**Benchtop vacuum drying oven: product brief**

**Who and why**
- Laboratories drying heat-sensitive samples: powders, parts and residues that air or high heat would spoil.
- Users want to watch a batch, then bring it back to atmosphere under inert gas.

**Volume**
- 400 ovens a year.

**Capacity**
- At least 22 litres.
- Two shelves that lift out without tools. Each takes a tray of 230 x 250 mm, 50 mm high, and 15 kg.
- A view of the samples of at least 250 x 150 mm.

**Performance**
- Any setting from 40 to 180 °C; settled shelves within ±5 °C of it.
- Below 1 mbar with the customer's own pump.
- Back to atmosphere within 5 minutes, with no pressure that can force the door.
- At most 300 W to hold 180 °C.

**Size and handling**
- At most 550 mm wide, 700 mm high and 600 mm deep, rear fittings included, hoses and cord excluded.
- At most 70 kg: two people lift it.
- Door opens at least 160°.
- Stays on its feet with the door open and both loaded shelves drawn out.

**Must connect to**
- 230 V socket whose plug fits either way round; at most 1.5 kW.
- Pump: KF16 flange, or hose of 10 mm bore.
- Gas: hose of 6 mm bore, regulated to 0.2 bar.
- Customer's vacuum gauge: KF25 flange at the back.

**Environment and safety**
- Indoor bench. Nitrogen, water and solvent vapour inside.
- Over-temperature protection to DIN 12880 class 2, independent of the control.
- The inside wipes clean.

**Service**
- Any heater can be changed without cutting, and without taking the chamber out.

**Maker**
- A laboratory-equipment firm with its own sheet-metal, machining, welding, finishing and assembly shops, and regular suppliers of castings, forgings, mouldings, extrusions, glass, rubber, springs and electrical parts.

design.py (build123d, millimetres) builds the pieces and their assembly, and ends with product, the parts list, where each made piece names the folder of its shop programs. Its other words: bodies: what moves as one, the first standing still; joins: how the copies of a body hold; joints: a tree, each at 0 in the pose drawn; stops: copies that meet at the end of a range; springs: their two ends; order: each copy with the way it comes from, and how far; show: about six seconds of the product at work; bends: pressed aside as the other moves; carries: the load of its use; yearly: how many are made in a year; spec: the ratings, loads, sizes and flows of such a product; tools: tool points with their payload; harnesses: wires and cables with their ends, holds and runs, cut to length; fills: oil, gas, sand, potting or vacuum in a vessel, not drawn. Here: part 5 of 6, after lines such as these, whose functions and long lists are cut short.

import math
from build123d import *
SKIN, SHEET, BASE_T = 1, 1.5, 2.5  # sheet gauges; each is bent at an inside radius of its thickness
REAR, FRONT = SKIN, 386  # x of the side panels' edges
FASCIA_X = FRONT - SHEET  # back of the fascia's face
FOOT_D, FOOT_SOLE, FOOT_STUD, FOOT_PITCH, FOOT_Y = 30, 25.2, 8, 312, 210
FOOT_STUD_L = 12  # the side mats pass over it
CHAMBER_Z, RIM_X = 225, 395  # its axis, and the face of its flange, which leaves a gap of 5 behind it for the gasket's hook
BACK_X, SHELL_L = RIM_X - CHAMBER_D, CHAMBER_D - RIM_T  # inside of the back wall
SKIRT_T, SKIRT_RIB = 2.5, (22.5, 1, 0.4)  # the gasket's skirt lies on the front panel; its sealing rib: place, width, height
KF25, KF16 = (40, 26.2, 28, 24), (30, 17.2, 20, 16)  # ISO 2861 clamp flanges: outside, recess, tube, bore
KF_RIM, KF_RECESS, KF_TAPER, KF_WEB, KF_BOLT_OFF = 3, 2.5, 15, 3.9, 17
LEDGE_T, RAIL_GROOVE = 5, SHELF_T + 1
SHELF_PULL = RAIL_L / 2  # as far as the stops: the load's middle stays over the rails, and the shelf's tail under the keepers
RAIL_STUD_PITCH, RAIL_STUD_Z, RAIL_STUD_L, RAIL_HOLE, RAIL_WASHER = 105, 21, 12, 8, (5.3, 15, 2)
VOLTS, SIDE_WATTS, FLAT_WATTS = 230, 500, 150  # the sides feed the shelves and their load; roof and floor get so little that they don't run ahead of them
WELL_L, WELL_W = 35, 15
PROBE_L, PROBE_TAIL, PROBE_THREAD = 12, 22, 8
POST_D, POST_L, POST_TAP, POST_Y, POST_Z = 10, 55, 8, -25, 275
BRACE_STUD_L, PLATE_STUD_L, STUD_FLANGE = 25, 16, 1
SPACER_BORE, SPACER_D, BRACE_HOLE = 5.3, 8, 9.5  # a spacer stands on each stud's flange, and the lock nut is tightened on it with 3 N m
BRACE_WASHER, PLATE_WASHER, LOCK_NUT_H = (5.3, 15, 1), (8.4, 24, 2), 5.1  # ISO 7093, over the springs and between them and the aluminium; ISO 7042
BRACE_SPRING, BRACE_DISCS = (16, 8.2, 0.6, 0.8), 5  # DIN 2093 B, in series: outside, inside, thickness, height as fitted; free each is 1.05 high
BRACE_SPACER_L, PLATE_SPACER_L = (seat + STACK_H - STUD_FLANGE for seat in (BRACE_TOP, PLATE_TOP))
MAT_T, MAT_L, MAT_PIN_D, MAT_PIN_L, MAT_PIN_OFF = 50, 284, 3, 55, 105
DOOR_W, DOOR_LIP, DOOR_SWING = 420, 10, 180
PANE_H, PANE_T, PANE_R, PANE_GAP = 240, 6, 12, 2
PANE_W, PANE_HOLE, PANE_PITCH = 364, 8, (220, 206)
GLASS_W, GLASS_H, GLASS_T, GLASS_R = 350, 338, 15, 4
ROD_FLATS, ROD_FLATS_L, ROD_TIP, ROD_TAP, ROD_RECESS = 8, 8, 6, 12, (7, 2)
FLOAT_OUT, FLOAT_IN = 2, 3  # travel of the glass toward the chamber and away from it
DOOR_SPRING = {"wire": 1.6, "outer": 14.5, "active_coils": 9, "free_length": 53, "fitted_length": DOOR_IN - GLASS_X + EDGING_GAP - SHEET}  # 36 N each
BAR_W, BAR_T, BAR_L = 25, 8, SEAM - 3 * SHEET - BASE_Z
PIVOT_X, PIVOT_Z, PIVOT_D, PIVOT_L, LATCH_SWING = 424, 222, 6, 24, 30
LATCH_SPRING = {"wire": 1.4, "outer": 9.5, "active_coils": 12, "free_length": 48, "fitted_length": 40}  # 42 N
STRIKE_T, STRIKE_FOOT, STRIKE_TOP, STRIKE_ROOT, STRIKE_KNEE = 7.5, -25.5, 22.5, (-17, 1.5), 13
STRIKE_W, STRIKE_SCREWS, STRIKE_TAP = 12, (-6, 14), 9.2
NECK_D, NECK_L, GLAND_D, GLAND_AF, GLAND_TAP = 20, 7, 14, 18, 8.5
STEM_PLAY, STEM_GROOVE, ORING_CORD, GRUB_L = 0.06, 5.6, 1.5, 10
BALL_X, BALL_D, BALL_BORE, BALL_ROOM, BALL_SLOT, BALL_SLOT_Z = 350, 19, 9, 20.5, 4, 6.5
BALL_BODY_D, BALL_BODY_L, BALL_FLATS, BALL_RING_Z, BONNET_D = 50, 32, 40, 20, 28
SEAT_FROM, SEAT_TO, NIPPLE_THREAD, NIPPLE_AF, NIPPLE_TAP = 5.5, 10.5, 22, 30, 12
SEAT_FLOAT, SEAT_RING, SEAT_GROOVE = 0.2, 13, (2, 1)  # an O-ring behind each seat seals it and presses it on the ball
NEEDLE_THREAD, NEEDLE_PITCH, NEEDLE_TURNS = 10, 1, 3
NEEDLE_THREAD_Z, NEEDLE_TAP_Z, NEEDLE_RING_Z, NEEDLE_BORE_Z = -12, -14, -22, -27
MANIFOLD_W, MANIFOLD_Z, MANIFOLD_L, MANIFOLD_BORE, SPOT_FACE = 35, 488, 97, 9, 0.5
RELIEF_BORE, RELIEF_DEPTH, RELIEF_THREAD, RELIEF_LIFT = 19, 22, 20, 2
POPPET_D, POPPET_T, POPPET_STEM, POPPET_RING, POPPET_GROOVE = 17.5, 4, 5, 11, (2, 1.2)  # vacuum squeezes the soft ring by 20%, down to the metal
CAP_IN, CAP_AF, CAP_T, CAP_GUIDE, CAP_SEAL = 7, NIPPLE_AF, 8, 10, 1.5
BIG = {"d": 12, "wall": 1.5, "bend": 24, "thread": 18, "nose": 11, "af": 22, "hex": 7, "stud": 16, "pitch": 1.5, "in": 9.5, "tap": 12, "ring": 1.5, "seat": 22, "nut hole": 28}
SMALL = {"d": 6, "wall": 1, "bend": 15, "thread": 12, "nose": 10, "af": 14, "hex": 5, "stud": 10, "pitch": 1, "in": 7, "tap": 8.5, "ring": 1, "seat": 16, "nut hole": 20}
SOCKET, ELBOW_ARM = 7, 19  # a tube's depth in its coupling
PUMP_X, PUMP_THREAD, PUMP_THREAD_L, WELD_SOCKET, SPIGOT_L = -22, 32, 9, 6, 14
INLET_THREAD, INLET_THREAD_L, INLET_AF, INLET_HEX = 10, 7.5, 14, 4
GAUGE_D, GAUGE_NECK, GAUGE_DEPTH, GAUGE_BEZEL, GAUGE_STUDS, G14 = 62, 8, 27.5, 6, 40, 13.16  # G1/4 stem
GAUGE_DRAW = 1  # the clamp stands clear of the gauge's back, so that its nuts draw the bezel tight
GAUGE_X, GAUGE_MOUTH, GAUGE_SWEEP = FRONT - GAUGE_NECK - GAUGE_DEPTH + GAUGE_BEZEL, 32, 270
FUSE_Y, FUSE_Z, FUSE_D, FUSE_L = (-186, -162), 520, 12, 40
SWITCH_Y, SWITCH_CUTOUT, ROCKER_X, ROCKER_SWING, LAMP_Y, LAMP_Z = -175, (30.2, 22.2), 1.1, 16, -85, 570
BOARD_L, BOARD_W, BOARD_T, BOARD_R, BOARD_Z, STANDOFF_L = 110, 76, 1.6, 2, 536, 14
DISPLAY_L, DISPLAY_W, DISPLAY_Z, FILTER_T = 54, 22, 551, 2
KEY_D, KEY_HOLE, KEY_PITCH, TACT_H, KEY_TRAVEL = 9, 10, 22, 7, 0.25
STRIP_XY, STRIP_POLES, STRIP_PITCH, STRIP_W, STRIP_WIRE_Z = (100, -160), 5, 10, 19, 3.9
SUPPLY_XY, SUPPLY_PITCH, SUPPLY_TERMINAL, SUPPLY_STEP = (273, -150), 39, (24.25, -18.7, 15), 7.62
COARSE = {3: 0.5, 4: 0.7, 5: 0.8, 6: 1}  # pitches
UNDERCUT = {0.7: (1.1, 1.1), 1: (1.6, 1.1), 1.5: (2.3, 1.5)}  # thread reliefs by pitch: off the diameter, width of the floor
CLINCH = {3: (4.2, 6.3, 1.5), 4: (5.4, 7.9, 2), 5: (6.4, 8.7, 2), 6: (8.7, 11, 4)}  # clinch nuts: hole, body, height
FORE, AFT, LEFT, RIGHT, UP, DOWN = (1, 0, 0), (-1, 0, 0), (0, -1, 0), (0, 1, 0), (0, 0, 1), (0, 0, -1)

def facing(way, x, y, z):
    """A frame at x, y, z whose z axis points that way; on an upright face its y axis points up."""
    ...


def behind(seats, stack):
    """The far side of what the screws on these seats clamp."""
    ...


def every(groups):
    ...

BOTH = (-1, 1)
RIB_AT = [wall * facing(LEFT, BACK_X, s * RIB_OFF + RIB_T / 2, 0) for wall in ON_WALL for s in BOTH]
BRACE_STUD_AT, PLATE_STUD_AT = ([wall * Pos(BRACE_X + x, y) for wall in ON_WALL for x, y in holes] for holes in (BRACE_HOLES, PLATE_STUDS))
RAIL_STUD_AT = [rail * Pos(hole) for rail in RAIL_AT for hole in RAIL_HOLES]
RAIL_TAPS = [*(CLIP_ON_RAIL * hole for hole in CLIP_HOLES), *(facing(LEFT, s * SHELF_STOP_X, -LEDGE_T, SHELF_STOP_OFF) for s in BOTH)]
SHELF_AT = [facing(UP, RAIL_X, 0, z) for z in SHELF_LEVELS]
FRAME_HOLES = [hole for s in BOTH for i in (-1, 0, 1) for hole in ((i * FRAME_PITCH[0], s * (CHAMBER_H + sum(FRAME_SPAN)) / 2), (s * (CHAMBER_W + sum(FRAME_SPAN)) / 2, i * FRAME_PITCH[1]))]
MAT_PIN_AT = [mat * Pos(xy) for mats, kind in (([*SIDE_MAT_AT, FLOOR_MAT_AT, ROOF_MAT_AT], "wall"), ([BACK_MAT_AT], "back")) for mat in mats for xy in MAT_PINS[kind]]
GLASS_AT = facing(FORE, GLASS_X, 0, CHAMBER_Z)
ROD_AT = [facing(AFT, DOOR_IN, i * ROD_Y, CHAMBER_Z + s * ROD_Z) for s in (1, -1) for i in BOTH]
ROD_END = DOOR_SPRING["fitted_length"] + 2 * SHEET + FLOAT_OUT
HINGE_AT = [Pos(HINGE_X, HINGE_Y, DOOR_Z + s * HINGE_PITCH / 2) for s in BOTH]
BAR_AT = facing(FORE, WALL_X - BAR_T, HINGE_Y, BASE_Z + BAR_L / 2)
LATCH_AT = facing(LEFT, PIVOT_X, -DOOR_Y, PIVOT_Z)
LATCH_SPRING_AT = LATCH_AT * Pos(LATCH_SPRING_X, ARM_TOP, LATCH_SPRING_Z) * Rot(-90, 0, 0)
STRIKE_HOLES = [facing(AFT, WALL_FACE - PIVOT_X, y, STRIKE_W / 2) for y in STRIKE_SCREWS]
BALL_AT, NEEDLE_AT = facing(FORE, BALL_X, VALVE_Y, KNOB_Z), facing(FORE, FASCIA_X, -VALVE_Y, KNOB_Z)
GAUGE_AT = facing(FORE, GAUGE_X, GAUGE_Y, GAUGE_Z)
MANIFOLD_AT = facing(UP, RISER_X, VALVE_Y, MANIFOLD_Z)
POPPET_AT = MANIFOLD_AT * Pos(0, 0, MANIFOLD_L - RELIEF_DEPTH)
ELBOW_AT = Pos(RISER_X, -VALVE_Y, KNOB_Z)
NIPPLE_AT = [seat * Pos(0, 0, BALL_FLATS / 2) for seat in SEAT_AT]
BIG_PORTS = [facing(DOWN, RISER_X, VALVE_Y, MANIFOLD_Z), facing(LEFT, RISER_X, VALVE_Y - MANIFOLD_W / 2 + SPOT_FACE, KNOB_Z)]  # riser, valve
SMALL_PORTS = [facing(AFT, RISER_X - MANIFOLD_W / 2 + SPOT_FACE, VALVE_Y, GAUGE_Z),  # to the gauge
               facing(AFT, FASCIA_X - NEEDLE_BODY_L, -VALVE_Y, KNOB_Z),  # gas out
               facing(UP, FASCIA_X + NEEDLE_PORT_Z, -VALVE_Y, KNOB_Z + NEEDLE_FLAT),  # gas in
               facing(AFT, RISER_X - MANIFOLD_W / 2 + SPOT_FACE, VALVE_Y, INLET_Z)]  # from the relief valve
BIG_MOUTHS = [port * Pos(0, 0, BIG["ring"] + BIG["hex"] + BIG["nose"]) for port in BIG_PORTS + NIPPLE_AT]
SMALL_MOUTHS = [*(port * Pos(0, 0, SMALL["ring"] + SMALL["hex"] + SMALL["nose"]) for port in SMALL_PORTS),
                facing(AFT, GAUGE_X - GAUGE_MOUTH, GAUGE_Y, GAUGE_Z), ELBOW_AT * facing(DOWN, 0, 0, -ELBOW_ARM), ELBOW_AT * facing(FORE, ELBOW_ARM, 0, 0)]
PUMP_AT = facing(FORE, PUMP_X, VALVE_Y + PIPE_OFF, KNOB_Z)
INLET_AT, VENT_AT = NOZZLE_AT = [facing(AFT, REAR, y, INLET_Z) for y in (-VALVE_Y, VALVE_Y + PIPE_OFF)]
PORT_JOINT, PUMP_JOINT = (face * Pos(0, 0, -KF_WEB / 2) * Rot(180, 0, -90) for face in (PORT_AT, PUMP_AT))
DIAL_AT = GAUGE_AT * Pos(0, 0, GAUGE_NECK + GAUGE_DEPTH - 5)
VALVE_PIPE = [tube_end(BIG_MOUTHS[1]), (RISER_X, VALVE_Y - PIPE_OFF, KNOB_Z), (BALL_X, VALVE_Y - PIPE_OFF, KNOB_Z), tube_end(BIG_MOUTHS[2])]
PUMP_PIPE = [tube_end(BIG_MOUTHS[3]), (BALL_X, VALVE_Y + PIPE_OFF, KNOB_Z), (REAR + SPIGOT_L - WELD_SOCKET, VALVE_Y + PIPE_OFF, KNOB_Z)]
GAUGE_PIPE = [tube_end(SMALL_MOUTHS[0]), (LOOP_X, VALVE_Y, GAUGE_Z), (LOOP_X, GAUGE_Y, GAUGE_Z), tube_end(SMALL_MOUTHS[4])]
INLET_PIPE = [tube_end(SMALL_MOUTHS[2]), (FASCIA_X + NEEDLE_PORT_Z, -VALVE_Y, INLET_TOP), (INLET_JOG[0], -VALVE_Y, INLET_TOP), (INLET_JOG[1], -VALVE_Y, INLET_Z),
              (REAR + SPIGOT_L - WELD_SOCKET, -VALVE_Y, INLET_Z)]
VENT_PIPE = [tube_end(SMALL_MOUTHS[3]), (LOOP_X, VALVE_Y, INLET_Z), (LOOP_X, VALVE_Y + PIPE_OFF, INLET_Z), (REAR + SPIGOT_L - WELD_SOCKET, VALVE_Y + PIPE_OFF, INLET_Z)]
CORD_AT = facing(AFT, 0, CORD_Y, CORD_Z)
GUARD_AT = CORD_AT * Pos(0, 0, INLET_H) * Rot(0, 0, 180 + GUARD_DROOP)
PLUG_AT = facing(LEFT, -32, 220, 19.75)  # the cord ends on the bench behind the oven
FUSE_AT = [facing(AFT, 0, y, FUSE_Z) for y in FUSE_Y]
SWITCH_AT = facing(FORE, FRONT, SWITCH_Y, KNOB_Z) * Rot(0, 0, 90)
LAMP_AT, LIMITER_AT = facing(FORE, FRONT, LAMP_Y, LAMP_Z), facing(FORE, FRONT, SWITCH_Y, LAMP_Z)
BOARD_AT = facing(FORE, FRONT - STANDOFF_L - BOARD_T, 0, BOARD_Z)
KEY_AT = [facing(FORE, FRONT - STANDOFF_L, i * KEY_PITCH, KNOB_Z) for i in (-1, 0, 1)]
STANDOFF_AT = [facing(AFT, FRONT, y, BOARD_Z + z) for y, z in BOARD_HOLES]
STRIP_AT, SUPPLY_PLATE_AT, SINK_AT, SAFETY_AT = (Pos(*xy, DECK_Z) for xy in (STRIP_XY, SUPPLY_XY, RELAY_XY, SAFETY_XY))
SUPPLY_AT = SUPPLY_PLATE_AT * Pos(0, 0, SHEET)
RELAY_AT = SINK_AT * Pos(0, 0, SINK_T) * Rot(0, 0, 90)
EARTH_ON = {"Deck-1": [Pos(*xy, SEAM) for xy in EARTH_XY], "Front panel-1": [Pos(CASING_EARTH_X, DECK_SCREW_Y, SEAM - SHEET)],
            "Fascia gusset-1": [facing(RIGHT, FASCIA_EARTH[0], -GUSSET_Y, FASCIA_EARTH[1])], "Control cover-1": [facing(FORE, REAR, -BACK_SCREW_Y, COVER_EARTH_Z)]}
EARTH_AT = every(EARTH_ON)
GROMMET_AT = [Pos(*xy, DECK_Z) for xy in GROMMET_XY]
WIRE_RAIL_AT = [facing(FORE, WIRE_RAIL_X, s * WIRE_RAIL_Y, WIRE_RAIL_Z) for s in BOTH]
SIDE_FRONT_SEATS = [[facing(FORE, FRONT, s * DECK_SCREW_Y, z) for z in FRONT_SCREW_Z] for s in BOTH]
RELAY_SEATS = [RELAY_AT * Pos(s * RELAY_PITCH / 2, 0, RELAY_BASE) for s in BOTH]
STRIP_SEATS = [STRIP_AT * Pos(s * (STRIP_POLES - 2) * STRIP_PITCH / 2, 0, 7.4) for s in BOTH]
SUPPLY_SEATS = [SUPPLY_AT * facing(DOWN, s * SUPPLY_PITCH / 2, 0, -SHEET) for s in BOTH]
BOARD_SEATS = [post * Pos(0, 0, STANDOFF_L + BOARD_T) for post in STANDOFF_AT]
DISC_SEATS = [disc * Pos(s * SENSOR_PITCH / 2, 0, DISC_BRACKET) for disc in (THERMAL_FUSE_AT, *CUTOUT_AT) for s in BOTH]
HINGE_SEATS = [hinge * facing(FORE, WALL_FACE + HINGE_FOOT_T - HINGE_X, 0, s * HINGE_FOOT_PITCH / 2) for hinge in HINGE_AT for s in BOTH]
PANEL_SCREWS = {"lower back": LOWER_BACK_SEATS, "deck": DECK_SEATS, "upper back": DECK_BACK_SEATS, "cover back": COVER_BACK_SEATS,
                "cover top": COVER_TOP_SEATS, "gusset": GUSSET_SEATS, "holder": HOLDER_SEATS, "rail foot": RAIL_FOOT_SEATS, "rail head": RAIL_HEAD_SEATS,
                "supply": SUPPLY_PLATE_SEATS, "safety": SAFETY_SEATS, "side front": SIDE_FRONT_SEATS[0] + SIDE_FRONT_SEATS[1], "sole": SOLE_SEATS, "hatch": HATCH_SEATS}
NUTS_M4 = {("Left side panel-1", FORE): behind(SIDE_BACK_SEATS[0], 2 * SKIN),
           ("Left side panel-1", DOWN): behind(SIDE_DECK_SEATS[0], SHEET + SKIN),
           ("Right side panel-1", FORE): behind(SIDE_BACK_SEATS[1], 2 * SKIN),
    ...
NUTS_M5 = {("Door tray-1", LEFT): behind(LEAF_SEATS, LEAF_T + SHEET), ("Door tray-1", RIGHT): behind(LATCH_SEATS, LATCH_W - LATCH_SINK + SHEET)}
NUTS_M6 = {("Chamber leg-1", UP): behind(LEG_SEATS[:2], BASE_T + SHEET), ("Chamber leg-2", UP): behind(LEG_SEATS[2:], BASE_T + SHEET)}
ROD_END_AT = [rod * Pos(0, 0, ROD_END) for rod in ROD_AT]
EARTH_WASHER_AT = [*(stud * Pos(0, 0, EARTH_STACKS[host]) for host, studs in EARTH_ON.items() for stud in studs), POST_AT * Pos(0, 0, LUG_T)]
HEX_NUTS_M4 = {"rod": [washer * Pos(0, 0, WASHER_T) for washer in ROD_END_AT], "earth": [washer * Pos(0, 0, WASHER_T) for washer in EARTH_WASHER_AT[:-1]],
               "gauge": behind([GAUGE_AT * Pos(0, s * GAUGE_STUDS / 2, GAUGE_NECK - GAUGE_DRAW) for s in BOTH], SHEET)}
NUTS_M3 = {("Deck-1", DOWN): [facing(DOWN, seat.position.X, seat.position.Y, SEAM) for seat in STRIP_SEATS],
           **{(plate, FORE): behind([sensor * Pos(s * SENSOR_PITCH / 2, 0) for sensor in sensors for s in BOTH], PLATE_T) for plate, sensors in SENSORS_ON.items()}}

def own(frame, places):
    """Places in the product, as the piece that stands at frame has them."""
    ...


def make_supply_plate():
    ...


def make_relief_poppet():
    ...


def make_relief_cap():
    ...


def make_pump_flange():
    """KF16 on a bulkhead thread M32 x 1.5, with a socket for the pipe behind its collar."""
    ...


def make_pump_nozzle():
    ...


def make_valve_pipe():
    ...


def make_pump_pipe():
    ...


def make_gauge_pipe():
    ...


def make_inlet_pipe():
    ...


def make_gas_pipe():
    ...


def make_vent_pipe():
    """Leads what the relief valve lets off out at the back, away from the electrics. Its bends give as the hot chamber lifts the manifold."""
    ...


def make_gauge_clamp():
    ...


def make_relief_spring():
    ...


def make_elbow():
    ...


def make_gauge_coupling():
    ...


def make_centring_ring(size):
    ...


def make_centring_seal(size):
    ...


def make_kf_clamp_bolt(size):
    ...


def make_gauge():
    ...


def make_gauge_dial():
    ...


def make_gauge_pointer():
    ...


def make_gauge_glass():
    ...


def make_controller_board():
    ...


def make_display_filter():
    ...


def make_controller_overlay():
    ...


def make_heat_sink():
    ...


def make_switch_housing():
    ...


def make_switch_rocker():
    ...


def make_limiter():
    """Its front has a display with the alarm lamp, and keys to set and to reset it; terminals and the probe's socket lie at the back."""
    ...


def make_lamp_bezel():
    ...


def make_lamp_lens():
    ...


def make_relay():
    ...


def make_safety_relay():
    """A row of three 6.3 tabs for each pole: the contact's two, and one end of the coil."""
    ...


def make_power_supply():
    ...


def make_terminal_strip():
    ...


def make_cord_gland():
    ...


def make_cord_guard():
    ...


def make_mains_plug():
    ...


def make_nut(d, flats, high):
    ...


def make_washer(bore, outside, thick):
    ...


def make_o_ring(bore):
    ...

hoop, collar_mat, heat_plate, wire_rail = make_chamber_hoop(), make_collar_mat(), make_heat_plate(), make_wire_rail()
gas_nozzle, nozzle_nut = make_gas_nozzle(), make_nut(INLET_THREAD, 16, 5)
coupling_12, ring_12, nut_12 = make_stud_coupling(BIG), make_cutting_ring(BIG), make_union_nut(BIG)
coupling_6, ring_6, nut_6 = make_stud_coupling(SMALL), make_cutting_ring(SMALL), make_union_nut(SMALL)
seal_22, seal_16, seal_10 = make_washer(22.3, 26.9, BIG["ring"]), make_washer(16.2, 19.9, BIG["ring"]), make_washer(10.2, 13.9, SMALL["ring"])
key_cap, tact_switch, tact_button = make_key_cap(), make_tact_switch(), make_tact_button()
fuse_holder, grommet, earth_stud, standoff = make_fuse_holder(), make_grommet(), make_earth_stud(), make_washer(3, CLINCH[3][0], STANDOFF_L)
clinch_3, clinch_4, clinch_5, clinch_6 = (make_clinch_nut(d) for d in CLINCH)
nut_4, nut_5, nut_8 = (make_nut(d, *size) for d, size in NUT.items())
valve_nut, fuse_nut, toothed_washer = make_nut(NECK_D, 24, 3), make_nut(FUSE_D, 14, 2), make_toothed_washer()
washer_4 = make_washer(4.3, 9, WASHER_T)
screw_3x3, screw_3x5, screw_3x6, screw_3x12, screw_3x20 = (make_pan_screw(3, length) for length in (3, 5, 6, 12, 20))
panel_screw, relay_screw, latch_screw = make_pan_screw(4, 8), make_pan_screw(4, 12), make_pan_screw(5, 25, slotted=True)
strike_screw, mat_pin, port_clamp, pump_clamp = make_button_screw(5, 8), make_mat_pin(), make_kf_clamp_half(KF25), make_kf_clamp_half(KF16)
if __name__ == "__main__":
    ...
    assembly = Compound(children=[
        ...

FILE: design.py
        POPPET_AT * make_relief_poppet(),  # Relief poppet-1
        POPPET_AT * Pos(0, 0, POPPET_GROOVE[1] / 2) * make_o_ring(POPPET_RING),  # Relief O-ring-1
        POPPET_AT * Pos(0, 0, POPPET_T) * make_relief_spring(),  # Relief spring-1
        MANIFOLD_AT * Pos(0, 0, MANIFOLD_L) * make_relief_cap(),  # Relief cap-1
        MANIFOLD_AT * Pos(0, 0, MANIFOLD_L) * make_washer(20.2, 23.9, CAP_SEAL),  # Sealing ring 20-1
        *[place * coupling_12 for place in BIG_PORTS],  # Stud coupling 12
        *[place * seal_16 for place in BIG_PORTS],  # Sealing ring 16
        *[place * ring_12 for place in BIG_MOUTHS],  # Cutting ring 12
        *[place * nut_12 for place in BIG_MOUTHS],  # Union nut 12
        *[place * coupling_6 for place in SMALL_PORTS],  # Stud coupling 6
        *[place * seal_10 for place in SMALL_PORTS],  # Sealing ring 10
        *[place * ring_6 for place in SMALL_MOUTHS],  # Cutting ring 6
        *[place * nut_6 for place in SMALL_MOUTHS],  # Union nut 6
        ELBOW_AT * make_elbow(),  # Elbow-1
        Pos(VALVE_PIPE[0]) * make_valve_pipe(),  # Valve pipe-1
        Pos(PUMP_PIPE[0]) * make_pump_pipe(),  # Pump pipe-1
        Pos(GAUGE_PIPE[0]) * make_gauge_pipe(),  # Gauge pipe-1
        Pos(INLET_PIPE[0]) * make_inlet_pipe(),  # Inlet pipe-1
        SMALL_MOUTHS[6] * Pos(0, 0, -SOCKET) * make_gas_pipe(),  # Gas pipe-1
        Pos(VENT_PIPE[0]) * make_vent_pipe(),  # Vent pipe-1
        PUMP_AT * make_pump_flange(),  # Pump flange-1
        PUMP_AT * facing(DOWN, 0, 0, -PUMP_X) * make_nut(PUMP_THREAD, 36, 6),  # Pump flange nut-1
        PUMP_JOINT * make_centring_ring(KF16),  # Pump centring ring-1
        PUMP_JOINT * make_centring_seal(KF16),  # Pump seal-1
        PUMP_JOINT * Pos(0, 0, KF_WEB / 2) * make_pump_nozzle(),  # Pump nozzle-1
        *[PUMP_JOINT * Rot(turn, 0, 0) * pump_clamp for turn in (0, 180)],  # Pump clamp
        PUMP_JOINT * make_kf_clamp_bolt(KF16),  # Pump clamp bolt-1
        *[place * gas_nozzle for place in NOZZLE_AT],  # Gas nozzle
        *[place * Pos(0, 0, SKIN) * nozzle_nut for place in NOZZLE_AT],  # Gas nozzle nut
        GAUGE_AT * make_gauge(),  # Gauge-1
        DIAL_AT * make_gauge_dial(),  # Gauge dial-1
        DIAL_AT * Pos(0, 0, 0.8) * Rot(0, 0, -GAUGE_SWEEP / 2) * make_gauge_pointer(),  # Gauge pointer-1
        DIAL_AT * Pos(0, 0, 3) * make_gauge_glass(),  # Gauge glass-1
        GAUGE_AT * Pos(0, 0, GAUGE_NECK - GAUGE_DRAW - SHEET) * make_gauge_clamp(),  # Gauge clamp-1
        GAUGE_AT * Pos(0, 0, -13) * make_washer(5.2, 9.5, 2),  # Gauge seal-1
        GAUGE_AT * make_gauge_coupling(),  # Gauge coupling-1

        BOARD_AT * make_controller_board(),  # Controller board-1
        *[place * standoff for place in STANDOFF_AT],  # Standoff
        facing(AFT, FASCIA_X, 0, DISPLAY_Z) * make_display_filter(),  # Display filter-1
        facing(FORE, FRONT, 0, BOARD_Z) * make_controller_overlay(),  # Controller overlay-1
        *[place * tact_switch for place in KEY_AT],  # Key switch
        *[place * tact_button for place in KEY_AT],  # Key plunger
        *[place * key_cap for place in KEY_AT],  # Key cap
        SWITCH_AT * make_switch_housing(),  # Mains switch-1
        SWITCH_AT * Pos(0, 0, ROCKER_X) * Rot(0, -ROCKER_SWING / 2, 0) * make_switch_rocker(),  # Switch rocker-1
        LIMITER_AT * make_limiter(),  # Limiter-1
        LAMP_AT * make_lamp_bezel(),  # Heating lamp-1
        LAMP_AT * make_lamp_lens(),  # Lamp lens-1
        LAMP_AT * facing(DOWN, 0, 0, -SHEET) * make_nut(10, 12, 2),  # Lamp nut-1
        *[place * fuse_holder for place in FUSE_AT],  # Fuse holder
        *[place * fuse_nut for place in behind(FUSE_AT, SKIN)],  # Fuse nut
        SINK_AT * make_heat_sink(),  # Heat sink-1
        RELAY_AT * make_relay(),  # Relay-1
        *[place * relay_screw for place in RELAY_SEATS],  # Relay screw
        SAFETY_AT * make_safety_relay(),  # Safety relay-1
        SUPPLY_PLATE_AT * make_supply_plate(),  # Supply plate-1
        SUPPLY_AT * make_power_supply(),  # Power supply-1
        *[place * screw_3x3 for place in SUPPLY_SEATS],  # Supply screw
        STRIP_AT * make_terminal_strip(),  # Terminal strip-1
        *[place * screw_3x12 for place in STRIP_SEATS],  # Strip screw
        *[place * earth_stud for place in EARTH_AT],  # Earth stud
        *[place * grommet for place in GROMMET_AT],  # Grommet
        *[place * wire_rail for place in WIRE_RAIL_AT],  # Wire rail
        CORD_AT * make_cord_gland(),  # Cord gland-1
        GUARD_AT * make_cord_guard(),  # Cord guard-1
        CORD_AT * facing(DOWN, 0, 0, -SKIN) * make_nut(20, 26, 5),  # Gland nut-1
        PLUG_AT * make_mains_plug(),  # Mains plug-1

        *[place * panel_screw for place in every(PANEL_SCREWS)],  # Panel screw
        *[place * screw_3x6 for place in BOARD_SEATS + DISC_SEATS],  # Small screw
        *[place * clinch_3 for place in every(NUTS_M3)],  # Clinch nut M3
        *[place * clinch_4 for place in every(NUTS_M4)],  # Clinch nut M4
        *[place * clinch_5 for place in every(NUTS_M5)],  # Clinch nut M5
        *[place * clinch_6 for place in every(NUTS_M6)],  # Clinch nut M6
        *[place * washer_4 for place in ROD_END_AT],  # Washer M4
        *[place * toothed_washer for place in EARTH_WASHER_AT],  # Toothed washer
        *[place * nut_4 for place in every(HEX_NUTS_M4)],  # Nut M4
    ])


# ================================================================ pieces
WHITE, CREAM, BLUE, STAINLESS, FLOAT_GLASS = "#dcdcd8 paint", "#dad9d2 paint", "#3a82bd plastic", "stainless", "#5b8f7f clear glass"
DC01, DX51, S235 = "steel DC01", "galvanised steel DX51D", "mild steel S235"
SS303, SS304, SS316 = "stainless steel 303", "stainless steel 304", "stainless steel 316L"
AL_SHEET, AL_BAR, POM = "aluminium 5052-H32", "aluminium 6061-T6", "acetal (POM)"
WOOL = "ceramic fibre board"


def thread(male, d, pitch, z0, z1, at=Pos()):
    """A thread along the z axis of a frame in the piece."""
    ends = [[round(v, 2) for v in (at * Pos(0, 0, z)).position] for z in (z0, z1)]
    return {"male": male, "d": d, "pitch": pitch, "from": ends[0], "to": ends[1]}


def made(material, finish, *names, **more):
    return {name: {"folder": name.lower().replace(" ", "_"), "material": material, "finish": finish, **more} for name in names}


def unit(name, material, finish, grams, *threads):
    return {"bought": name, "material": material, "finish": finish, "grams": grams, **({"threads": list(threads)} if threads else {})}


def standard(name, finish="zinc steel"):
    return {"bought": name, "finish": finish}


FOOT_UNIT, GAUGE_UNIT = f"rubber foot with stud 30 x 20, M8 x {FOOT_STUD_L}, 39 kg", "back-entry panel gauge 63, vacuum -1 to 0 bar, G1/4, stainless"
KEY_UNIT, SWITCH_UNIT = "tactile switch 6 x 6 x 7, surface mount, 1.6 N", "lit mains rocker switch, 2-pole, 16 A, 230 V, for a cut-out of 30.2 x 22.2"
LAMP_UNIT, GLAND_UNIT = "panel indicator lamp 10 mm, LED, 12 V DC 0.24 W, red", "cable gland M20 x 1.5 with spiral bend guard, for cords of 6 to 10"
PIECES = {
    **made(DC01, WHITE, "Left side panel", "Right side panel", "Base", "Control cover", "Door tray", "Door stile"),
    **made(DC01, CREAM, "Fascia", "Fascia gusset"),
    **made(DX51, "zinc steel", "Deck", "Lower back panel", "Upper back panel", "Gauge clamp", "Wire rail", "Base hatch", "Bench bracket"),
    **made(S235, "blackened steel", "Latch base"),
    **made(S235, WHITE, "Hinge bar"),
    **made(SS304, STAINLESS, "Front panel", "Chamber hoop", "Wall rib", "Back rib", "Chamber leg", "Earth post", "Glass holder", "Holder strip", "Strike", "Chamber stay",
           "Gasket frame", "Door spring", "Latch spring", "Relief spring"),
    **made(SS303, STAINLESS, "Spring rod", "Hinge pin"),
    **made(SS316, STAINLESS, "Chamber floor", "Chamber roof", "Chamber back", "Chamber flange", "Port tube", "Port flange", "Vacuum riser", "Gas riser",
           "Ball valve body", "Valve ball", "Ball stem", "Seat nipple", "Gas valve body"),
    **made("bronze CuAl10", "bronze", "Gas needle"),  # neither its thread nor its cone galls in the stainless body
    **made(SS316, STAINLESS, "Manifold", "Valve pipe", "Pump pipe", "Gauge pipe", "Inlet pipe", "Gas pipe", "Vent pipe", "Pump flange", "Pump nozzle", "Gas nozzle"),
    **made("brass C360", "nickel", "Stem gland", "Relief cap"),
    **made("aluminium 1050-H14", "aluminium", "Shelf"),  # nearly pure, so that it conducts well
    **made("aluminium 6063-T6", "nickel", "Shelf rail"),  # plated, so that the shelf doesn't gall
    **made("stainless spring steel 301", STAINLESS, "Shelf spring", flexible=True),
    **made("aluminium 1050-H14", "aluminium", "Heat plate"),
    **made(SS304, STAINLESS, "Heater brace"),
    **made(AL_SHEET, "aluminium", "Heat sink"),
    **made(AL_BAR, "aluminium", "Relief poppet", "Probe well"),
    **made(AL_BAR, WHITE, "Hinge foot", "Hinge leaf", "Latch cover", "Latch lever"),
    **made(WOOL, "#e6dfc4 plastic", "Side mat", "Floor mat", "Roof mat", "Back mat", "Collar mat"),
    **made("silicone", "#5c5f5e rubber", "Door gasket", "Glass edging"),
    **made("PTFE", "white plastic", "Ball seat", "Pane bush"),
    **made(POM, BLUE, "Vacuum knob", "Gas knob"),
    **made("ABS", "#94989a plastic", "Grip"),
    **made(POM, "#94989a plastic", "Key cap"),
    **made("acrylic", "#5a1512 plastic", "Display filter"),
    **made("PET", "#6d7378 plastic", "Controller overlay"),
    **made("FR4", "green plastic", "Controller board"),
    **made(DX51, "zinc steel", "Supply plate"),

    "Foot": unit(FOOT_UNIT, "rubber", "#d9d6c6 rubber", 13),
    "Foot stud": unit(FOOT_UNIT, S235, "zinc steel", 18, thread(True, FOOT_STUD, 1.25, SKIN, SKIN + FOOT_STUD_L)),
    "Inner glass": unit(f"toughened safety glass {GLASS_W} x {GLASS_H} x {GLASS_T}, edges ground", "glass", FLOAT_GLASS, 4420),
    "Outer pane": unit(f"toughened safety glass {PANE_W} x {PANE_H} x {PANE_T}, four holes", "glass", FLOAT_GLASS, 1300),
    **{name: unit(f"tubular heating element {VOLTS} V {watts} W, square sheath 6 x 6, bent to a W, tabs 6.3", SS304, "blackened steel", 180)
       for name, watts in (("Heater", FLAT_WATTS), ("Side heater", SIDE_WATTS))},
    "Cut-out": unit("ceramic bimetal disc thermostat, 230 C, opens when hot, 10 A", "ceramic steatite", "white plastic", 8),
    "Thermal fuse": unit("one-shot ceramic disc thermal fuse, 260 C, 10 A", "ceramic steatite", "white plastic", 8),
    "Probe": unit("Pt100 screw-in temperature sensor M8 x 1 x 12, to 400 C, with its lead", SS304, STAINLESS, 12, thread(True, PROBE_THREAD, 1, 0, -PROBE_L)),
    "Port centring ring": unit("KF25 centring ring, stainless, with FKM O-ring 28 x 5", SS304, STAINLESS, 7.6),
    "Port seal": unit("KF25 centring ring, stainless, with FKM O-ring 28 x 5", "rubber FKM", "black rubber", 3.8),
    "Pump centring ring": unit("KF16 centring ring, stainless, with FKM O-ring 18 x 5", SS304, STAINLESS, 2.5),
    "Pump seal": unit("KF16 centring ring, stainless, with FKM O-ring 18 x 5", "rubber FKM", "black rubber", 2.6),
    "Port blank": unit("KF blank flange KF25, stainless", SS304, STAINLESS, 42),
    "Port clamp": unit("hinged KF25 clamp with swing bolt", "aluminium", "aluminium", 26),
    "Port clamp bolt": unit("hinged KF25 clamp with swing bolt", "zinc steel", "zinc steel", 14),
    "Pump clamp": unit("hinged KF16 clamp with swing bolt", "aluminium", "aluminium", 22),
    "Pump clamp bolt": unit("hinged KF16 clamp with swing bolt", "zinc steel", "zinc steel", 14),
    "Stud coupling 12": unit("straight stud coupling 12L, M16 x 1.5, ISO 8434-1, stainless", SS316, STAINLESS, 38, thread(True, 16, 1.5, 0, -9.5), thread(True, 18, 1.5, 10, 19.5)),
    "Stud coupling 6": unit("straight stud coupling 6L, M10 x 1, ISO 8434-1, stainless", SS316, STAINLESS, 16, thread(True, 10, 1, 0, -7), thread(True, 12, 1.5, 7, 16)),
    "Elbow": unit("equal elbow coupling 6L, ISO 8434-1, stainless", SS316, STAINLESS, 32, *(thread(True, 12, 1.5, 0, -9, mouth) for mouth in own(ELBOW_AT, SMALL_MOUTHS[5:]))),
    "Gauge coupling": unit("gauge coupling 6L, G1/4 female, ISO 8434-1, stainless", SS316, STAINLESS, 42, thread(False, G14, 1.337, -1, -12), thread(True, 12, 1.5, -GAUGE_MOUTH, 9 - GAUGE_MOUTH)),
    "Cutting ring 12": unit("cutting ring 12L, ISO 8434-1, stainless", SS316, STAINLESS, 3),
    "Cutting ring 6": unit("cutting ring 6L, ISO 8434-1, stainless", SS316, STAINLESS, 1.7),
    "Union nut 12": unit("union nut 12L, M18 x 1.5, ISO 8434-1, stainless", SS316, STAINLESS, 23, thread(False, 18, 1.5, -7.5, 2)),
    "Union nut 6": unit("union nut 6L, M12 x 1.5, ISO 8434-1, stainless", SS316, STAINLESS, 9, thread(False, 12, 1.5, -7.5, 2)),
    "Sealing ring 22": unit("flat sealing ring DIN 7603 22 x 27 x 1.5, copper, for M22", "copper", "copper", 2.4),
    "Sealing ring 20": unit("flat sealing ring DIN 7603 20 x 24 x 1.5, copper, for M20", "copper", "copper", 1.7),
    "Sealing ring 16": unit("flat sealing ring DIN 7603 16 x 20 x 1.5, copper, for M16", "copper", "copper", 1.4),
    "Sealing ring 10": unit("flat sealing ring DIN 7603 10 x 14 x 1, copper, for M10", "copper", "copper", 0.6),
    "Gauge seal": unit("gauge sealing washer G1/4, EN 837, copper", "copper", "copper", 0.9),
    "Gauge": unit(GAUGE_UNIT, SS304, STAINLESS, 98, thread(True, G14, 1.337, 0, -11), *(thread(True, 4, 0.7, 1, GAUGE_NECK, Pos(0, s * GAUGE_STUDS / 2)) for s in BOTH)),
    "Gauge dial": unit(GAUGE_UNIT, "aluminium", "white paint", 3.5),
    "Gauge pointer": unit(GAUGE_UNIT, "aluminium", "black paint", 0.1),
    "Gauge glass": unit(GAUGE_UNIT, "glass", "clear", 13),
    "Stem O-ring": {**standard("ORING 5.5x1.5", "black rubber"), "material": "rubber FKM"},
    "Seat O-ring": {**standard(f"ORING {SEAT_RING}x{ORING_CORD}", "black rubber"), "material": "rubber FKM"},
    "Relief O-ring": {**standard("ORING 11x1.5", "#b5482f rubber"), "material": "silicone"},  # 40 Shore A
    "Hinge bush": unit("flanged plain bush 8 x 10 x 7.5, flange 15, plastic", "filled pa6 with solid lubricant", "dark grey plastic", 0.45),
    "Glass pad": unit("push-in bumper 6 x 2 for a hole of 3, silicone", "silicone", "#5c5f5e rubber", 0.1),
    "Screw cap": unit("push-in cap for a bore of 12, black", "LDPE", "black plastic", 0.3),

    "Key switch": unit(KEY_UNIT, "PA6", "black plastic", 0.25),
    "Key plunger": unit(KEY_UNIT, POM, "grey plastic", 0.06),
    "Mains switch": unit(SWITCH_UNIT, "PA6", "black plastic", 12),
    "Switch rocker": unit(SWITCH_UNIT, "PC", "#2f8f4e plastic", 4),
    "Limiter": unit("panel temperature limiter 48 x 24 for Pt100, DIN 12880 class 2, settable 40 to 230 C, latching relay 10 A, alarm lamp, reset key, 230 V 2 W", "PC V0", "black plastic", 90),
    "Heating lamp": unit(LAMP_UNIT, "brass", "chrome", 8, thread(True, 10, 0.75, 0, -12)),
    "Lamp lens": unit(LAMP_UNIT, "PC", "#c0281e plastic", 0.2),
    "Fuse holder": unit("panel fuse holder 5 x 20 with fuse T 8 A 250 V, M12 x 1, tabs 6.3", "PBT-GF30 V0", "black plastic", 8, thread(True, FUSE_D, 1, 0, -12)),
    "Relay": unit("solid state relay 25 A, 24 to 380 V AC, control 3 to 32 V DC", "PBT-GF30 V0", "black plastic", 103),
    "Safety relay": unit("power relay, two make contacts 25 A 250 V, coil 230 V AC 2.5 VA, with flange, tabs 6.3", "PBT-GF30 V0", "black plastic", 90),
    "Power supply": unit("enclosed power supply 12 V 15 W, 1.3 A, 62.5 x 51 x 28", "aluminium", "aluminium", 130, *(thread(False, 3, 0.5, 0, 2, Pos(s * SUPPLY_PITCH / 2, 0)) for s in BOTH)),
    "Terminal strip": unit(f"terminal strip, {STRIP_POLES} poles, 4 mm2, 450 V, 32 A", "PA6", "white plastic", 19),
    "Grommet": {**unit("rubber grommet for a 16 mm hole, 16 x 12, 1.5 mm panel", "rubber", "black rubber", 1.4), "flexible": True},
    "Cord gland": unit(GLAND_UNIT, "PA6", "#26282d plastic", 10, thread(True, 20, 1.5, 0, -8)),
    "Cord guard": unit(GLAND_UNIT, "PA6", "#26282d plastic", 6),
    "Mains plug": unit("European mains plug CEE 7/7, 10 A, moulded on its cord 3 x 1 mm2", "PVC", "#c9c9c2 plastic", 45),

    "Brace stud": unit(f"weld stud M5 x {BRACE_STUD_L}, ISO 13918 PT, stainless A2", SS304, STAINLESS, 3.3, thread(True, 5, 0.8, 2, BRACE_STUD_L)),
    "Plate stud": unit(f"weld stud M5 x {PLATE_STUD_L}, ISO 13918 PT, stainless A2", SS304, STAINLESS, 2.2, thread(True, 5, 0.8, 2, PLATE_STUD_L)),
    "Brace spacer": unit(f"plain round spacer {SPACER_BORE} x {SPACER_D} x {BRACE_SPACER_L:g}, stainless", SS303, STAINLESS, 2.9),
    "Plate spacer": unit(f"plain round spacer {SPACER_BORE} x {SPACER_D} x {PLATE_SPACER_L:g}, stainless", SS303, STAINLESS, 1.6),
    "Brace washer": unit("large washer M5, 5.3 x 15 x 1, ISO 7093, stainless A2", SS304, STAINLESS, 1.2),
    "Plate washer": unit("large washer M8, 8.4 x 24 x 2, ISO 7093, stainless A2", SS304, STAINLESS, 6.3),
    "Brace nut": unit("all-metal lock nut M5, ISO 7042, stainless A4", SS316, STAINLESS, 1.4, thread(False, 5, 0.8, 0, LOCK_NUT_H)),  # fitted with nickel anti-seize
    "Rack stud": unit(f"weld stud M5 x {RAIL_STUD_L}, ISO 13918 PT, stainless A4", SS316, STAINLESS, 1.8, thread(True, 5, 0.8, 2, RAIL_STUD_L)),
    "Rack washer": unit("thick washer M5, 5.3 x 15 x 2, DIN 7349, stainless A4", SS316, STAINLESS, 2.4),
    "Rack nut": standard("ISO4032 M5", STAINLESS), "Rack screw": standard("ISO7045 M3x5", STAINLESS),
    "Shelf stop": standard("ISO4762 M3x5", STAINLESS),
    "Brace spring": {**unit(f"disc spring stack, {BRACE_DISCS} in series, DIN 2093 B, 16 x 8.2 x 0.6, 410 N, stainless 17-7 PH, to 350 C", "stainless spring steel 301", STAINLESS, 3.5), "flexible": True},
    "Mat pin": unit(f"insulation weld pin 3 x {MAT_PIN_L}, stainless", SS304, STAINLESS, 3.1),
    "Mat clip": {**unit("push-on clip 30 for insulation pins of 3, stainless", "stainless spring steel 301", STAINLESS, 2.2), "flexible": True},
    "Pane washer": unit("wide nylon washer M4, 4.3 x 15 x 0.8", "PA6", "white plastic", 0.15),
    "Pane disc": unit("wide washer M4, 4.3 x 15 x 1.25, stainless A2", SS304, STAINLESS, 1.6),
    "Rod stud": unit("weld stud M5 x 10, ISO 13918 PT, steel 4.8, copper plated", S235, "copper plated steel", 1.4, thread(True, 5, 0.8, 2, 10)),
    "Latch screw": unit("slotted pan head screw M5 x 25, ISO 1580, black", "bolt steel 23MnB4", "blackened steel", 4.6, thread(True, 5, 0.8, 0, -25)),
    "Valve nut": unit("thin panel nut M20x1, hexagon 24, 3 thick, brass", "brass", "nickel", 4.6, thread(False, NECK_D, 1, 0, 3)),
    "Pump flange nut": unit("lock nut M32x1.5, hexagon 36, 6 thick, brass", "brass", "nickel", 16, thread(False, PUMP_THREAD, 1.5, 0, 6)),
    "Gas nozzle nut": standard("ISO4035 M10x1", STAINLESS),
    "Lamp nut": unit("thin panel nut M10x0.75, hexagon 12, 2 thick, brass", "brass", "nickel", 0.9, thread(False, 10, 0.75, 0, 2)),
    "Fuse nut": unit("thin panel nut M12x1, hexagon 14, 2 thick, brass", "brass", "nickel", 1.1, thread(False, FUSE_D, 1, 0, 2)),
    "Gland nut": unit("gland lock nut M20x1.5, hexagon 26, polyamide", "PA6", "#26282d plastic", 1.5, thread(False, 20, 1.5, 0, 5)),
    "Panel screw": standard("ISO7045 M4x8"), "Relay screw": standard("ISO7045 M4x12"), "Earth screw": standard("ISO7045 M4x8", STAINLESS),
    "Small screw": standard("ISO7045 M3x6"), "Supply screw": standard("ISO7045 M3x3"), "Strip screw": standard("ISO7045 M3x12"), "Well screw": standard("ISO7045 M3x20", STAINLESS),
    "Pane screw": standard("ISO7380 M4x16", STAINLESS), "Leaf screw": standard("ISO7380 M5x10", STAINLESS), "Strike screw": standard("ISO7380 M5x8"),
    "Hinge screw": standard("ISO7380 M6x16", STAINLESS), "Leg screw": standard("ISO7380 M6x10"), "Set screw": standard("ISO4026 M4x10", STAINLESS),
    "Nut M4": standard("ISO4032 M4", STAINLESS), "Foot nut": standard("ISO4032 M8"),
    "Washer M4": standard("ISO7089 M4", STAINLESS), "Frame screw": standard("ISO7045 M3x5", STAINLESS),
    **{f"Clinch nut M{d}": standard(f"CLINCH M{d}", STAINLESS) for d in CLINCH},  # the hardened kind, as some go into stainless sheet
    "Frame standoff": standard(f"STANDOFF M3x{SHEET + SKIRT_T:g}", STAINLESS), "Earth stud": standard("STUD M4x12", STAINLESS),  # likewise
    "Standoff": standard(f"STANDOFF M3x{STANDOFF_L}"), "Hinge clip": standard("DIN6799 6", STAINLESS),
    "Pivot pin": standard("ISO2338 6x24", STAINLESS),
    "Lever peg": unit("grooved pin 5 x 10, ISO 8740, stainless", SS303, STAINLESS, 1.5),
    "Stop pin": unit("grooved pin 4 x 16, ISO 8745, stainless", SS303, STAINLESS, 1.5),
    "Toothed washer": unit("toothed lock washer M4, DIN 6797 A, stainless", "stainless spring steel 301", STAINLESS, 0.15),
}


def neck_threads(z):
    return [thread(True, NECK_D, 1, z + NECK_L, z + 1), thread(False, GLAND_D, 1, z + NECK_L, z + NECK_L - GLAND_TAP)]


def port_threads(size, ports):
    return [thread(False, size["stud"], size["pitch"], 0, -size["tap"], port) for port in ports]


def through_threads(d, seats, thick):
    return [thread(False, d, COARSE[d], thick, 0, Pos(seat.position.X, seat.position.Y)) for seat in seats]

THREADS = {  # of the made pieces, each from its mouth or tip
    "Hinge bar": through_threads(6, own(BAR_AT, HINGE_SEATS), BAR_T) + through_threads(4, own(BAR_AT, SIDE_FRONT_SEATS[1]), BAR_T),
    "Shelf rail": [thread(False, 3, COARSE[3], 0, -LEDGE_T, hole) for hole in RAIL_TAPS],
    "Earth post": [thread(False, 4, COARSE[4], 0, -POST_TAP)],
    "Probe well": [thread(False, PROBE_THREAD, 1, WELL_W, 0)],
    "Spring rod": [thread(True, 4, COARSE[4], ROD_END + ROD_TIP, ROD_END + UNDERCUT[0.7][1]), thread(False, 5, COARSE[5], ROD_RECESS[1], ROD_TAP)],
    "Strike": [thread(False, 5, COARSE[5], 0, -deep, hole) for hole, deep in zip(STRIKE_HOLES, (STRIKE_TAP, STRIKE_T))],
    "Ball valve body": neck_threads(FASCIA_X - BALL_X) + [thread(False, NIPPLE_THREAD, 1.5, 0, -NIPPLE_TAP, port) for port in own(BALL_AT, NIPPLE_AT)],
    "Seat nipple": [thread(True, NIPPLE_THREAD, 1.5, SEAT_TO - BALL_FLATS / 2, 0.5 - UNDERCUT[1.5][1]),
                    thread(True, BIG["thread"], 1.5, BIG["nose"], UNDERCUT[1.5][1], Pos(0, 0, BIG["ring"] + BIG["hex"]))],
    "Gas valve body": [*neck_threads(0), thread(False, NEEDLE_THREAD, NEEDLE_PITCH, NECK_L - GLAND_TAP - 2, NEEDLE_TAP_Z), *port_threads(SMALL, own(NEEDLE_AT, SMALL_PORTS[1:3]))],
    "Gas needle": [thread(True, NEEDLE_THREAD, NEEDLE_PITCH, NEEDLE_THREAD_Z, -NEEDLE_PITCH * NEEDLE_TURNS)],
    "Stem gland": [thread(True, GLAND_D, 1, 0, NECK_L - UNDERCUT[1][1])],
    "Manifold": [thread(False, RELIEF_THREAD, 1, MANIFOLD_L, MANIFOLD_L - CAP_IN - 2), *port_threads(BIG, own(MANIFOLD_AT, BIG_PORTS)), *port_threads(SMALL, own(MANIFOLD_AT, SMALL_PORTS[::3]))],
    "Pump flange": [thread(True, PUMP_THREAD, 1.5, -PUMP_THREAD_L, -UNDERCUT[1.5][1], Pos(0, 0, REAR - PUMP_X))],
    "Gas nozzle": [thread(True, INLET_THREAD, 1, INLET_THREAD_L, UNDERCUT[1][1])],
    "Relief cap": [thread(True, RELIEF_THREAD, 1, -CAP_IN, 0.5 - UNDERCUT[1][1])],
}
for threaded, cut in THREADS.items():
    PIECES[threaded]["threads"] = cut


# ================================================================ what holds what
def copies(name, last, first=1):
    return [f"{name}-{k}" for k in range(first, last + 1)]


def one(*names):
    return [f"{name}-1" for name in names]


def among(name, groups, *keys):
    """The copies of a fastener that stand in these groups of its places."""
    owners = [key for key, places in groups.items() for _ in places]
    return [f"{name}-{k + 1}" for k, key in enumerate(owners) if key in keys]


CLINCHED = [(host, way, among(f"Clinch nut M{d}", groups, (host, way))) for d, groups in zip(CLINCH, (NUTS_M3, NUTS_M4, NUTS_M5, NUTS_M6)) for host, way in groups]


def nuts_in(*hosts):
    return [nut for host, _, nuts in CLINCHED if host in hosts for nut in nuts]


def joined(kind, host, others):
    return [[other, host, kind] for other in others]


def shell_at(place):
    if place.position.X < BACK_X - 1:
        return "Chamber back-1"
    return "Chamber roof-1" if place.position.Z > CHAMBER_Z else "Chamber floor-1"


HEATERS = ["Heater-1", "Side heater-1", "Heater-2", "Side heater-2"]  # in the order of WALLS
EARTH_STUDS, EARTH_WASHERS = ({host: among(name, EARTH_ON, host) for host in EARTH_ON} for name in ("Earth stud", "Toothed washer"))
EARTH_NUTS = {host: among("Nut M4", {"rod": ROD_END_AT, **EARTH_ON}, host) for host in EARTH_ON}
LOCKED = [*zip(copies("Spring rod", 4), copies("Rod stud", 4)), *zip(among("Nut M4", HEX_NUTS_M4, "rod"), copies("Spring rod", 4)),
          *zip(copies("Pane screw", 4), among("Clinch nut M4", NUTS_M4, ("Door tray-1", AFT)))]  # the threads that hold the two panes are set with threadlocker
JOINS = [
    *(join for host, _, nuts in CLINCHED for join in joined("press", host, nuts)),  # nuts, standoffs and earth studs are self-clinching
    ["Front panel-1", "Base-1", "weld"],  # spot welds; the front panel is masked when the chassis is coated
    *joined("weld", "Hinge bar-1", one("Base", "Front panel")),
    *joined("press", "Front panel-1", copies("Frame standoff", len(FRAME_HOLES))),
    *joined("weld", "Fascia-1", copies("Fascia gusset", 2)),
    ["Grip-1", "Left side panel-1", "snap"],
    *joined("weld", "Chamber floor-1", one("Chamber roof", "Chamber back", "Chamber flange") + copies("Chamber leg", 2)),  # vacuum seams are welded from inside, the two long ones ground flush
    *joined("weld", "Chamber roof-1", one("Chamber back", "Chamber flange", "Vacuum riser", "Gas riser")),
    *joined("weld", "Chamber back-1", one("Port tube", "Earth post") + copies("Back rib", 2)),
    ["Port flange-1", "Port tube-1", "weld"],
    *([rib, shell_at(place), "weld"] for rib, place in zip(copies("Wall rib", len(RIB_AT)), RIB_AT)),
    *(join for half in copies("Chamber hoop", 2) for join in joined("weld", half, one("Chamber floor", "Chamber roof"))), [*copies("Chamber hoop", 2), "weld"],
    *([rib, "Chamber hoop-1" if place.position.Y < 0 else "Chamber hoop-2", "weld"] for rib, place in zip(copies("Wall rib", len(RIB_AT)), RIB_AT)),
    *([stay, half, "weld"] for stay, half in zip(copies("Chamber stay", 2), copies("Chamber hoop", 2))),
    *([stud, shell_at(place), "weld"] for stud, place in zip(copies("Brace stud", len(BRACE_STUD_AT)), BRACE_STUD_AT)),
    *([stud, shell_at(place), "weld"] for stud, place in zip(copies("Plate stud", len(PLATE_STUD_AT)), PLATE_STUD_AT)),
    *([stud, shell_at(place), "weld"] for stud, place in zip(copies("Rack stud", len(RAIL_STUD_AT)), RAIL_STUD_AT)),
    ["Door gasket-1", "Chamber flange-1", "snap"],  # hooked over the rim without stretch; its frame keeps it there
    *(join for half in copies("Port clamp", 2) for join in joined("clamp", half, one("Port flange", "Port blank"))),
    *(join for half in copies("Pump clamp", 2) for join in joined("clamp", half, one("Pump flange", "Pump nozzle"))),
    *([pin, shell_at(place), "weld"] for pin, place in zip(copies("Mat pin", len(MAT_PIN_AT)), MAT_PIN_AT)),
    *([clip, pin, "clamp"] for clip, pin in zip(copies("Mat clip", len(MAT_PIN_AT)), copies("Mat pin", len(MAT_PIN_AT)))),
    *([f"Glass pad-{k + 1}", f"Holder strip-{k // 2 + 1}", "snap"] for k in range(4)),
    *joined("clamp", "Inner glass-1", copies("Glass edging", 2)),
    ["Gauge glass-1", "Gauge-1", "crimp"], ["Lamp lens-1", "Heating lamp-1", "press"],
    *joined("weld", "Door tray-1", one("Door stile") + copies("Rod stud", 4)),
    *([*pair, "glue"] for pair in LOCKED),
    *([f"Hinge bush-{k + 1}", f"Hinge foot-{k % 2 + 1}", "press"] for k in range(4)),
    *([f"Hinge clip-{k}", f"Hinge pin-{k}", "snap"] for k in (1, 2)),
    ["Screw cap-1", "Latch cover-1", "press"], ["Lever peg-1", "Latch lever-1", "press"], ["Stop pin-1", "Vacuum knob-1", "press"],  # the pins hold by their grooves, and are drawn plain
    ["Pump flange-1", "Pump pipe-1", "weld"], ["Gas nozzle-1", "Inlet pipe-1", "weld"], ["Gas nozzle-2", "Vent pipe-1", "weld"],
    # a cutting ring bites into its pipe as the union nut is tightened, once the pipe is in
    *([ring, pipe, "crimp"] for ring, pipe in zip(copies("Cutting ring 12", 4), one("Vacuum riser", "Valve pipe", "Valve pipe", "Pump pipe"))),
    *([ring, pipe, "crimp"] for ring, pipe in zip(copies("Cutting ring 6", 7), one("Gauge pipe", "Gas pipe", "Inlet pipe", "Vent pipe", "Gauge pipe", "Gas riser", "Gas pipe"))),
    *joined("press", "Fascia-1", copies("Standoff", len(STANDOFF_AT))), *(join for host, studs in EARTH_STUDS.items() for join in joined("press", host, studs)),
    *joined("solder", "Controller board-1", copies("Key switch", 3)),
    *([cap, plunger, "press"] for cap, plunger in zip(copies("Key cap", 3), copies("Key plunger", 3))),
    *joined("glue", "Fascia-1", one("Display filter", "Controller overlay")), *joined("snap", "Fascia-1", one("Mains switch", "Limiter")),
    *joined("snap", "Deck-1", copies("Grommet", 2)),
]

KEYS = ("down key", "set key", "up key")
BODIES = {
    "frame": one("Base"),
    "door": [*one("Door tray", "Door stile", "Outer pane", "Latch base", "Latch cover", "Pivot pin", "Latch spring", "Screw cap"), *nuts_in("Door tray-1"),
             *(copy for name in ("Pane bush", "Pane washer", "Pane disc", "Pane screw", "Rod stud", "Spring rod", "Door spring", "Leaf screw") for copy in copies(name, 4)),
             *(copy for name in ("Hinge leaf", "Hinge pin", "Hinge clip", "Latch screw") for copy in copies(name, 2)),
             *copies("Washer M4", 4), *among("Nut M4", HEX_NUTS_M4, "rod")],
    "glass": ["Inner glass-1", *copies("Glass edging", 2), *copies("Glass holder", 2), *copies("Holder strip", 2), *copies("Glass pad", 4),
              *nuts_in(*copies("Glass holder", 2)), *among("Panel screw", PANEL_SCREWS, "holder")],
    "lever": one("Latch lever", "Lever peg"),
    "ball": one("Valve ball", "Ball stem", "Stem O-ring", "Vacuum knob", "Stop pin", "Set screw"),
    "needle": ["Gas needle-1", "Stem O-ring-2", "Gas knob-1", "Set screw-2"],
    "poppet": one("Relief poppet", "Relief O-ring"),
    "lower shelf": ["Shelf-1"], "upper shelf": ["Shelf-2"],
    "rocker": one("Switch rocker"), "pointer": one("Gauge pointer"),
    **{key: [f"Key plunger-{k + 1}", f"Key cap-{k + 1}"] for k, key in enumerate(KEYS)},
}


# ================================================================ what moves
def point(place, z=0):
    return [round(v, 2) for v in (place * Pos(0, 0, z)).position]


def joint(name, kind, on, moves, place, axis, span, **more):
    return {"name": name, "type": kind, "on": on, "moves": moves, "at": point(place), "axis": list(axis), "range": list(span), **more}


DOOR_OPEN = {"latch": LATCH_SWING, "door": 120}
JOINTS = [
    joint("door", "hinge", "frame", "door", HINGE_AT[0], UP, (0, DOOR_SWING), after={"latch": LATCH_SWING}, holds_by=one("Latch lever", "Strike")),
    joint("latch", "hinge", "door", "lever", LATCH_AT, RIGHT, (0, LATCH_SWING)),
    joint("glass float", "slide", "door", "glass", GLASS_AT, FORE, (-FLOAT_OUT, FLOAT_IN), after=DOOR_OPEN),
    joint("vacuum valve", "hinge", "frame", "ball", BALL_AT, FORE, (0, 90), holds_by=one("Ball seat", "Valve ball")),
    joint("gas valve", "screw", "frame", "needle", NEEDLE_AT, FORE, (0, 360 * NEEDLE_TURNS), pitch=NEEDLE_PITCH),
    joint("relief valve", "slide", "frame", "poppet", POPPET_AT, UP, (0, RELIEF_LIFT)),
    *(joint(name, "slide", "frame", name, SHELF_AT[k], FORE, (0, SHELF_PULL), after=DOOR_OPEN, holds_by=[f"Shelf spring-{k + 1}", f"Shelf-{k + 1}"])
      for k, name in enumerate(("lower shelf", "upper shelf"))),  # lifted over its stops, a shelf comes right out
    joint("mains switch", "hinge", "frame", "rocker", SWITCH_AT * Pos(0, 0, ROCKER_X), LEFT, (0, ROCKER_SWING), holds_by=one("Mains switch", "Switch rocker")),
    joint("gauge", "hinge", "frame", "pointer", DIAL_AT, FORE, (0, GAUGE_SWEEP), holds_by="load"),
    *(joint(key, "slide", "frame", key, place, AFT, (0, KEY_TRAVEL)) for key, place in zip(KEYS, KEY_AT)),
]
STOPS = [{"joint": name, "at": at, "between": one(*pair)} for name, at, *pair in (
    ("door", DOOR_SWING, "Door tray", "Right side panel"),
    ("latch", 0, "Latch lever", "Latch cover"), ("latch", LATCH_SWING, "Latch lever", "Latch cover"),
    ("glass float", -FLOAT_OUT, "Holder strip", "Washer M4"), ("glass float", FLOAT_IN, "Glass holder", "Spring rod"),
    ("vacuum valve", 0, "Stop pin", "Fascia"), ("vacuum valve", 90, "Stop pin", "Fascia"),
    ("gas valve", 0, "Gas needle", "Gas valve body"), ("relief valve", 0, "Relief poppet", "Manifold"), ("relief valve", RELIEF_LIFT, "Relief poppet", "Relief cap"),
    ("lower shelf", 0, "Shelf", "Chamber back"), ("lower shelf", SHELF_PULL, "Shelf", "Shelf stop"))]
STOPS += [{"joint": "gas valve", "at": 360 * NEEDLE_TURNS, "between": ["Gas needle-1", "Stem gland-2"]}, {"joint": "upper shelf", "at": 0, "between": ["Shelf-2", "Chamber back-1"]},
          {"joint": "upper shelf", "at": SHELF_PULL, "between": ["Shelf-2", "Shelf stop-2"]}]
SPRINGS = [
    *({"copy": copy, "from": ["door", point(rod)], "to": ["glass", point(rod, DOOR_SPRING["fitted_length"])]} for copy, rod in zip(copies("Door spring", 4), ROD_AT)),
    {"copy": "Latch spring-1", "from": ["door", point(LATCH_SPRING_AT, LATCH_SPRING["fitted_length"])], "to": ["lever", point(LATCH_SPRING_AT)]},
    {"copy": "Relief spring-1", "from": ["frame", point(POPPET_AT, RELIEF_DEPTH - CAP_IN)], "to": ["poppet", point(POPPET_AT, POPPET_T)]},
]
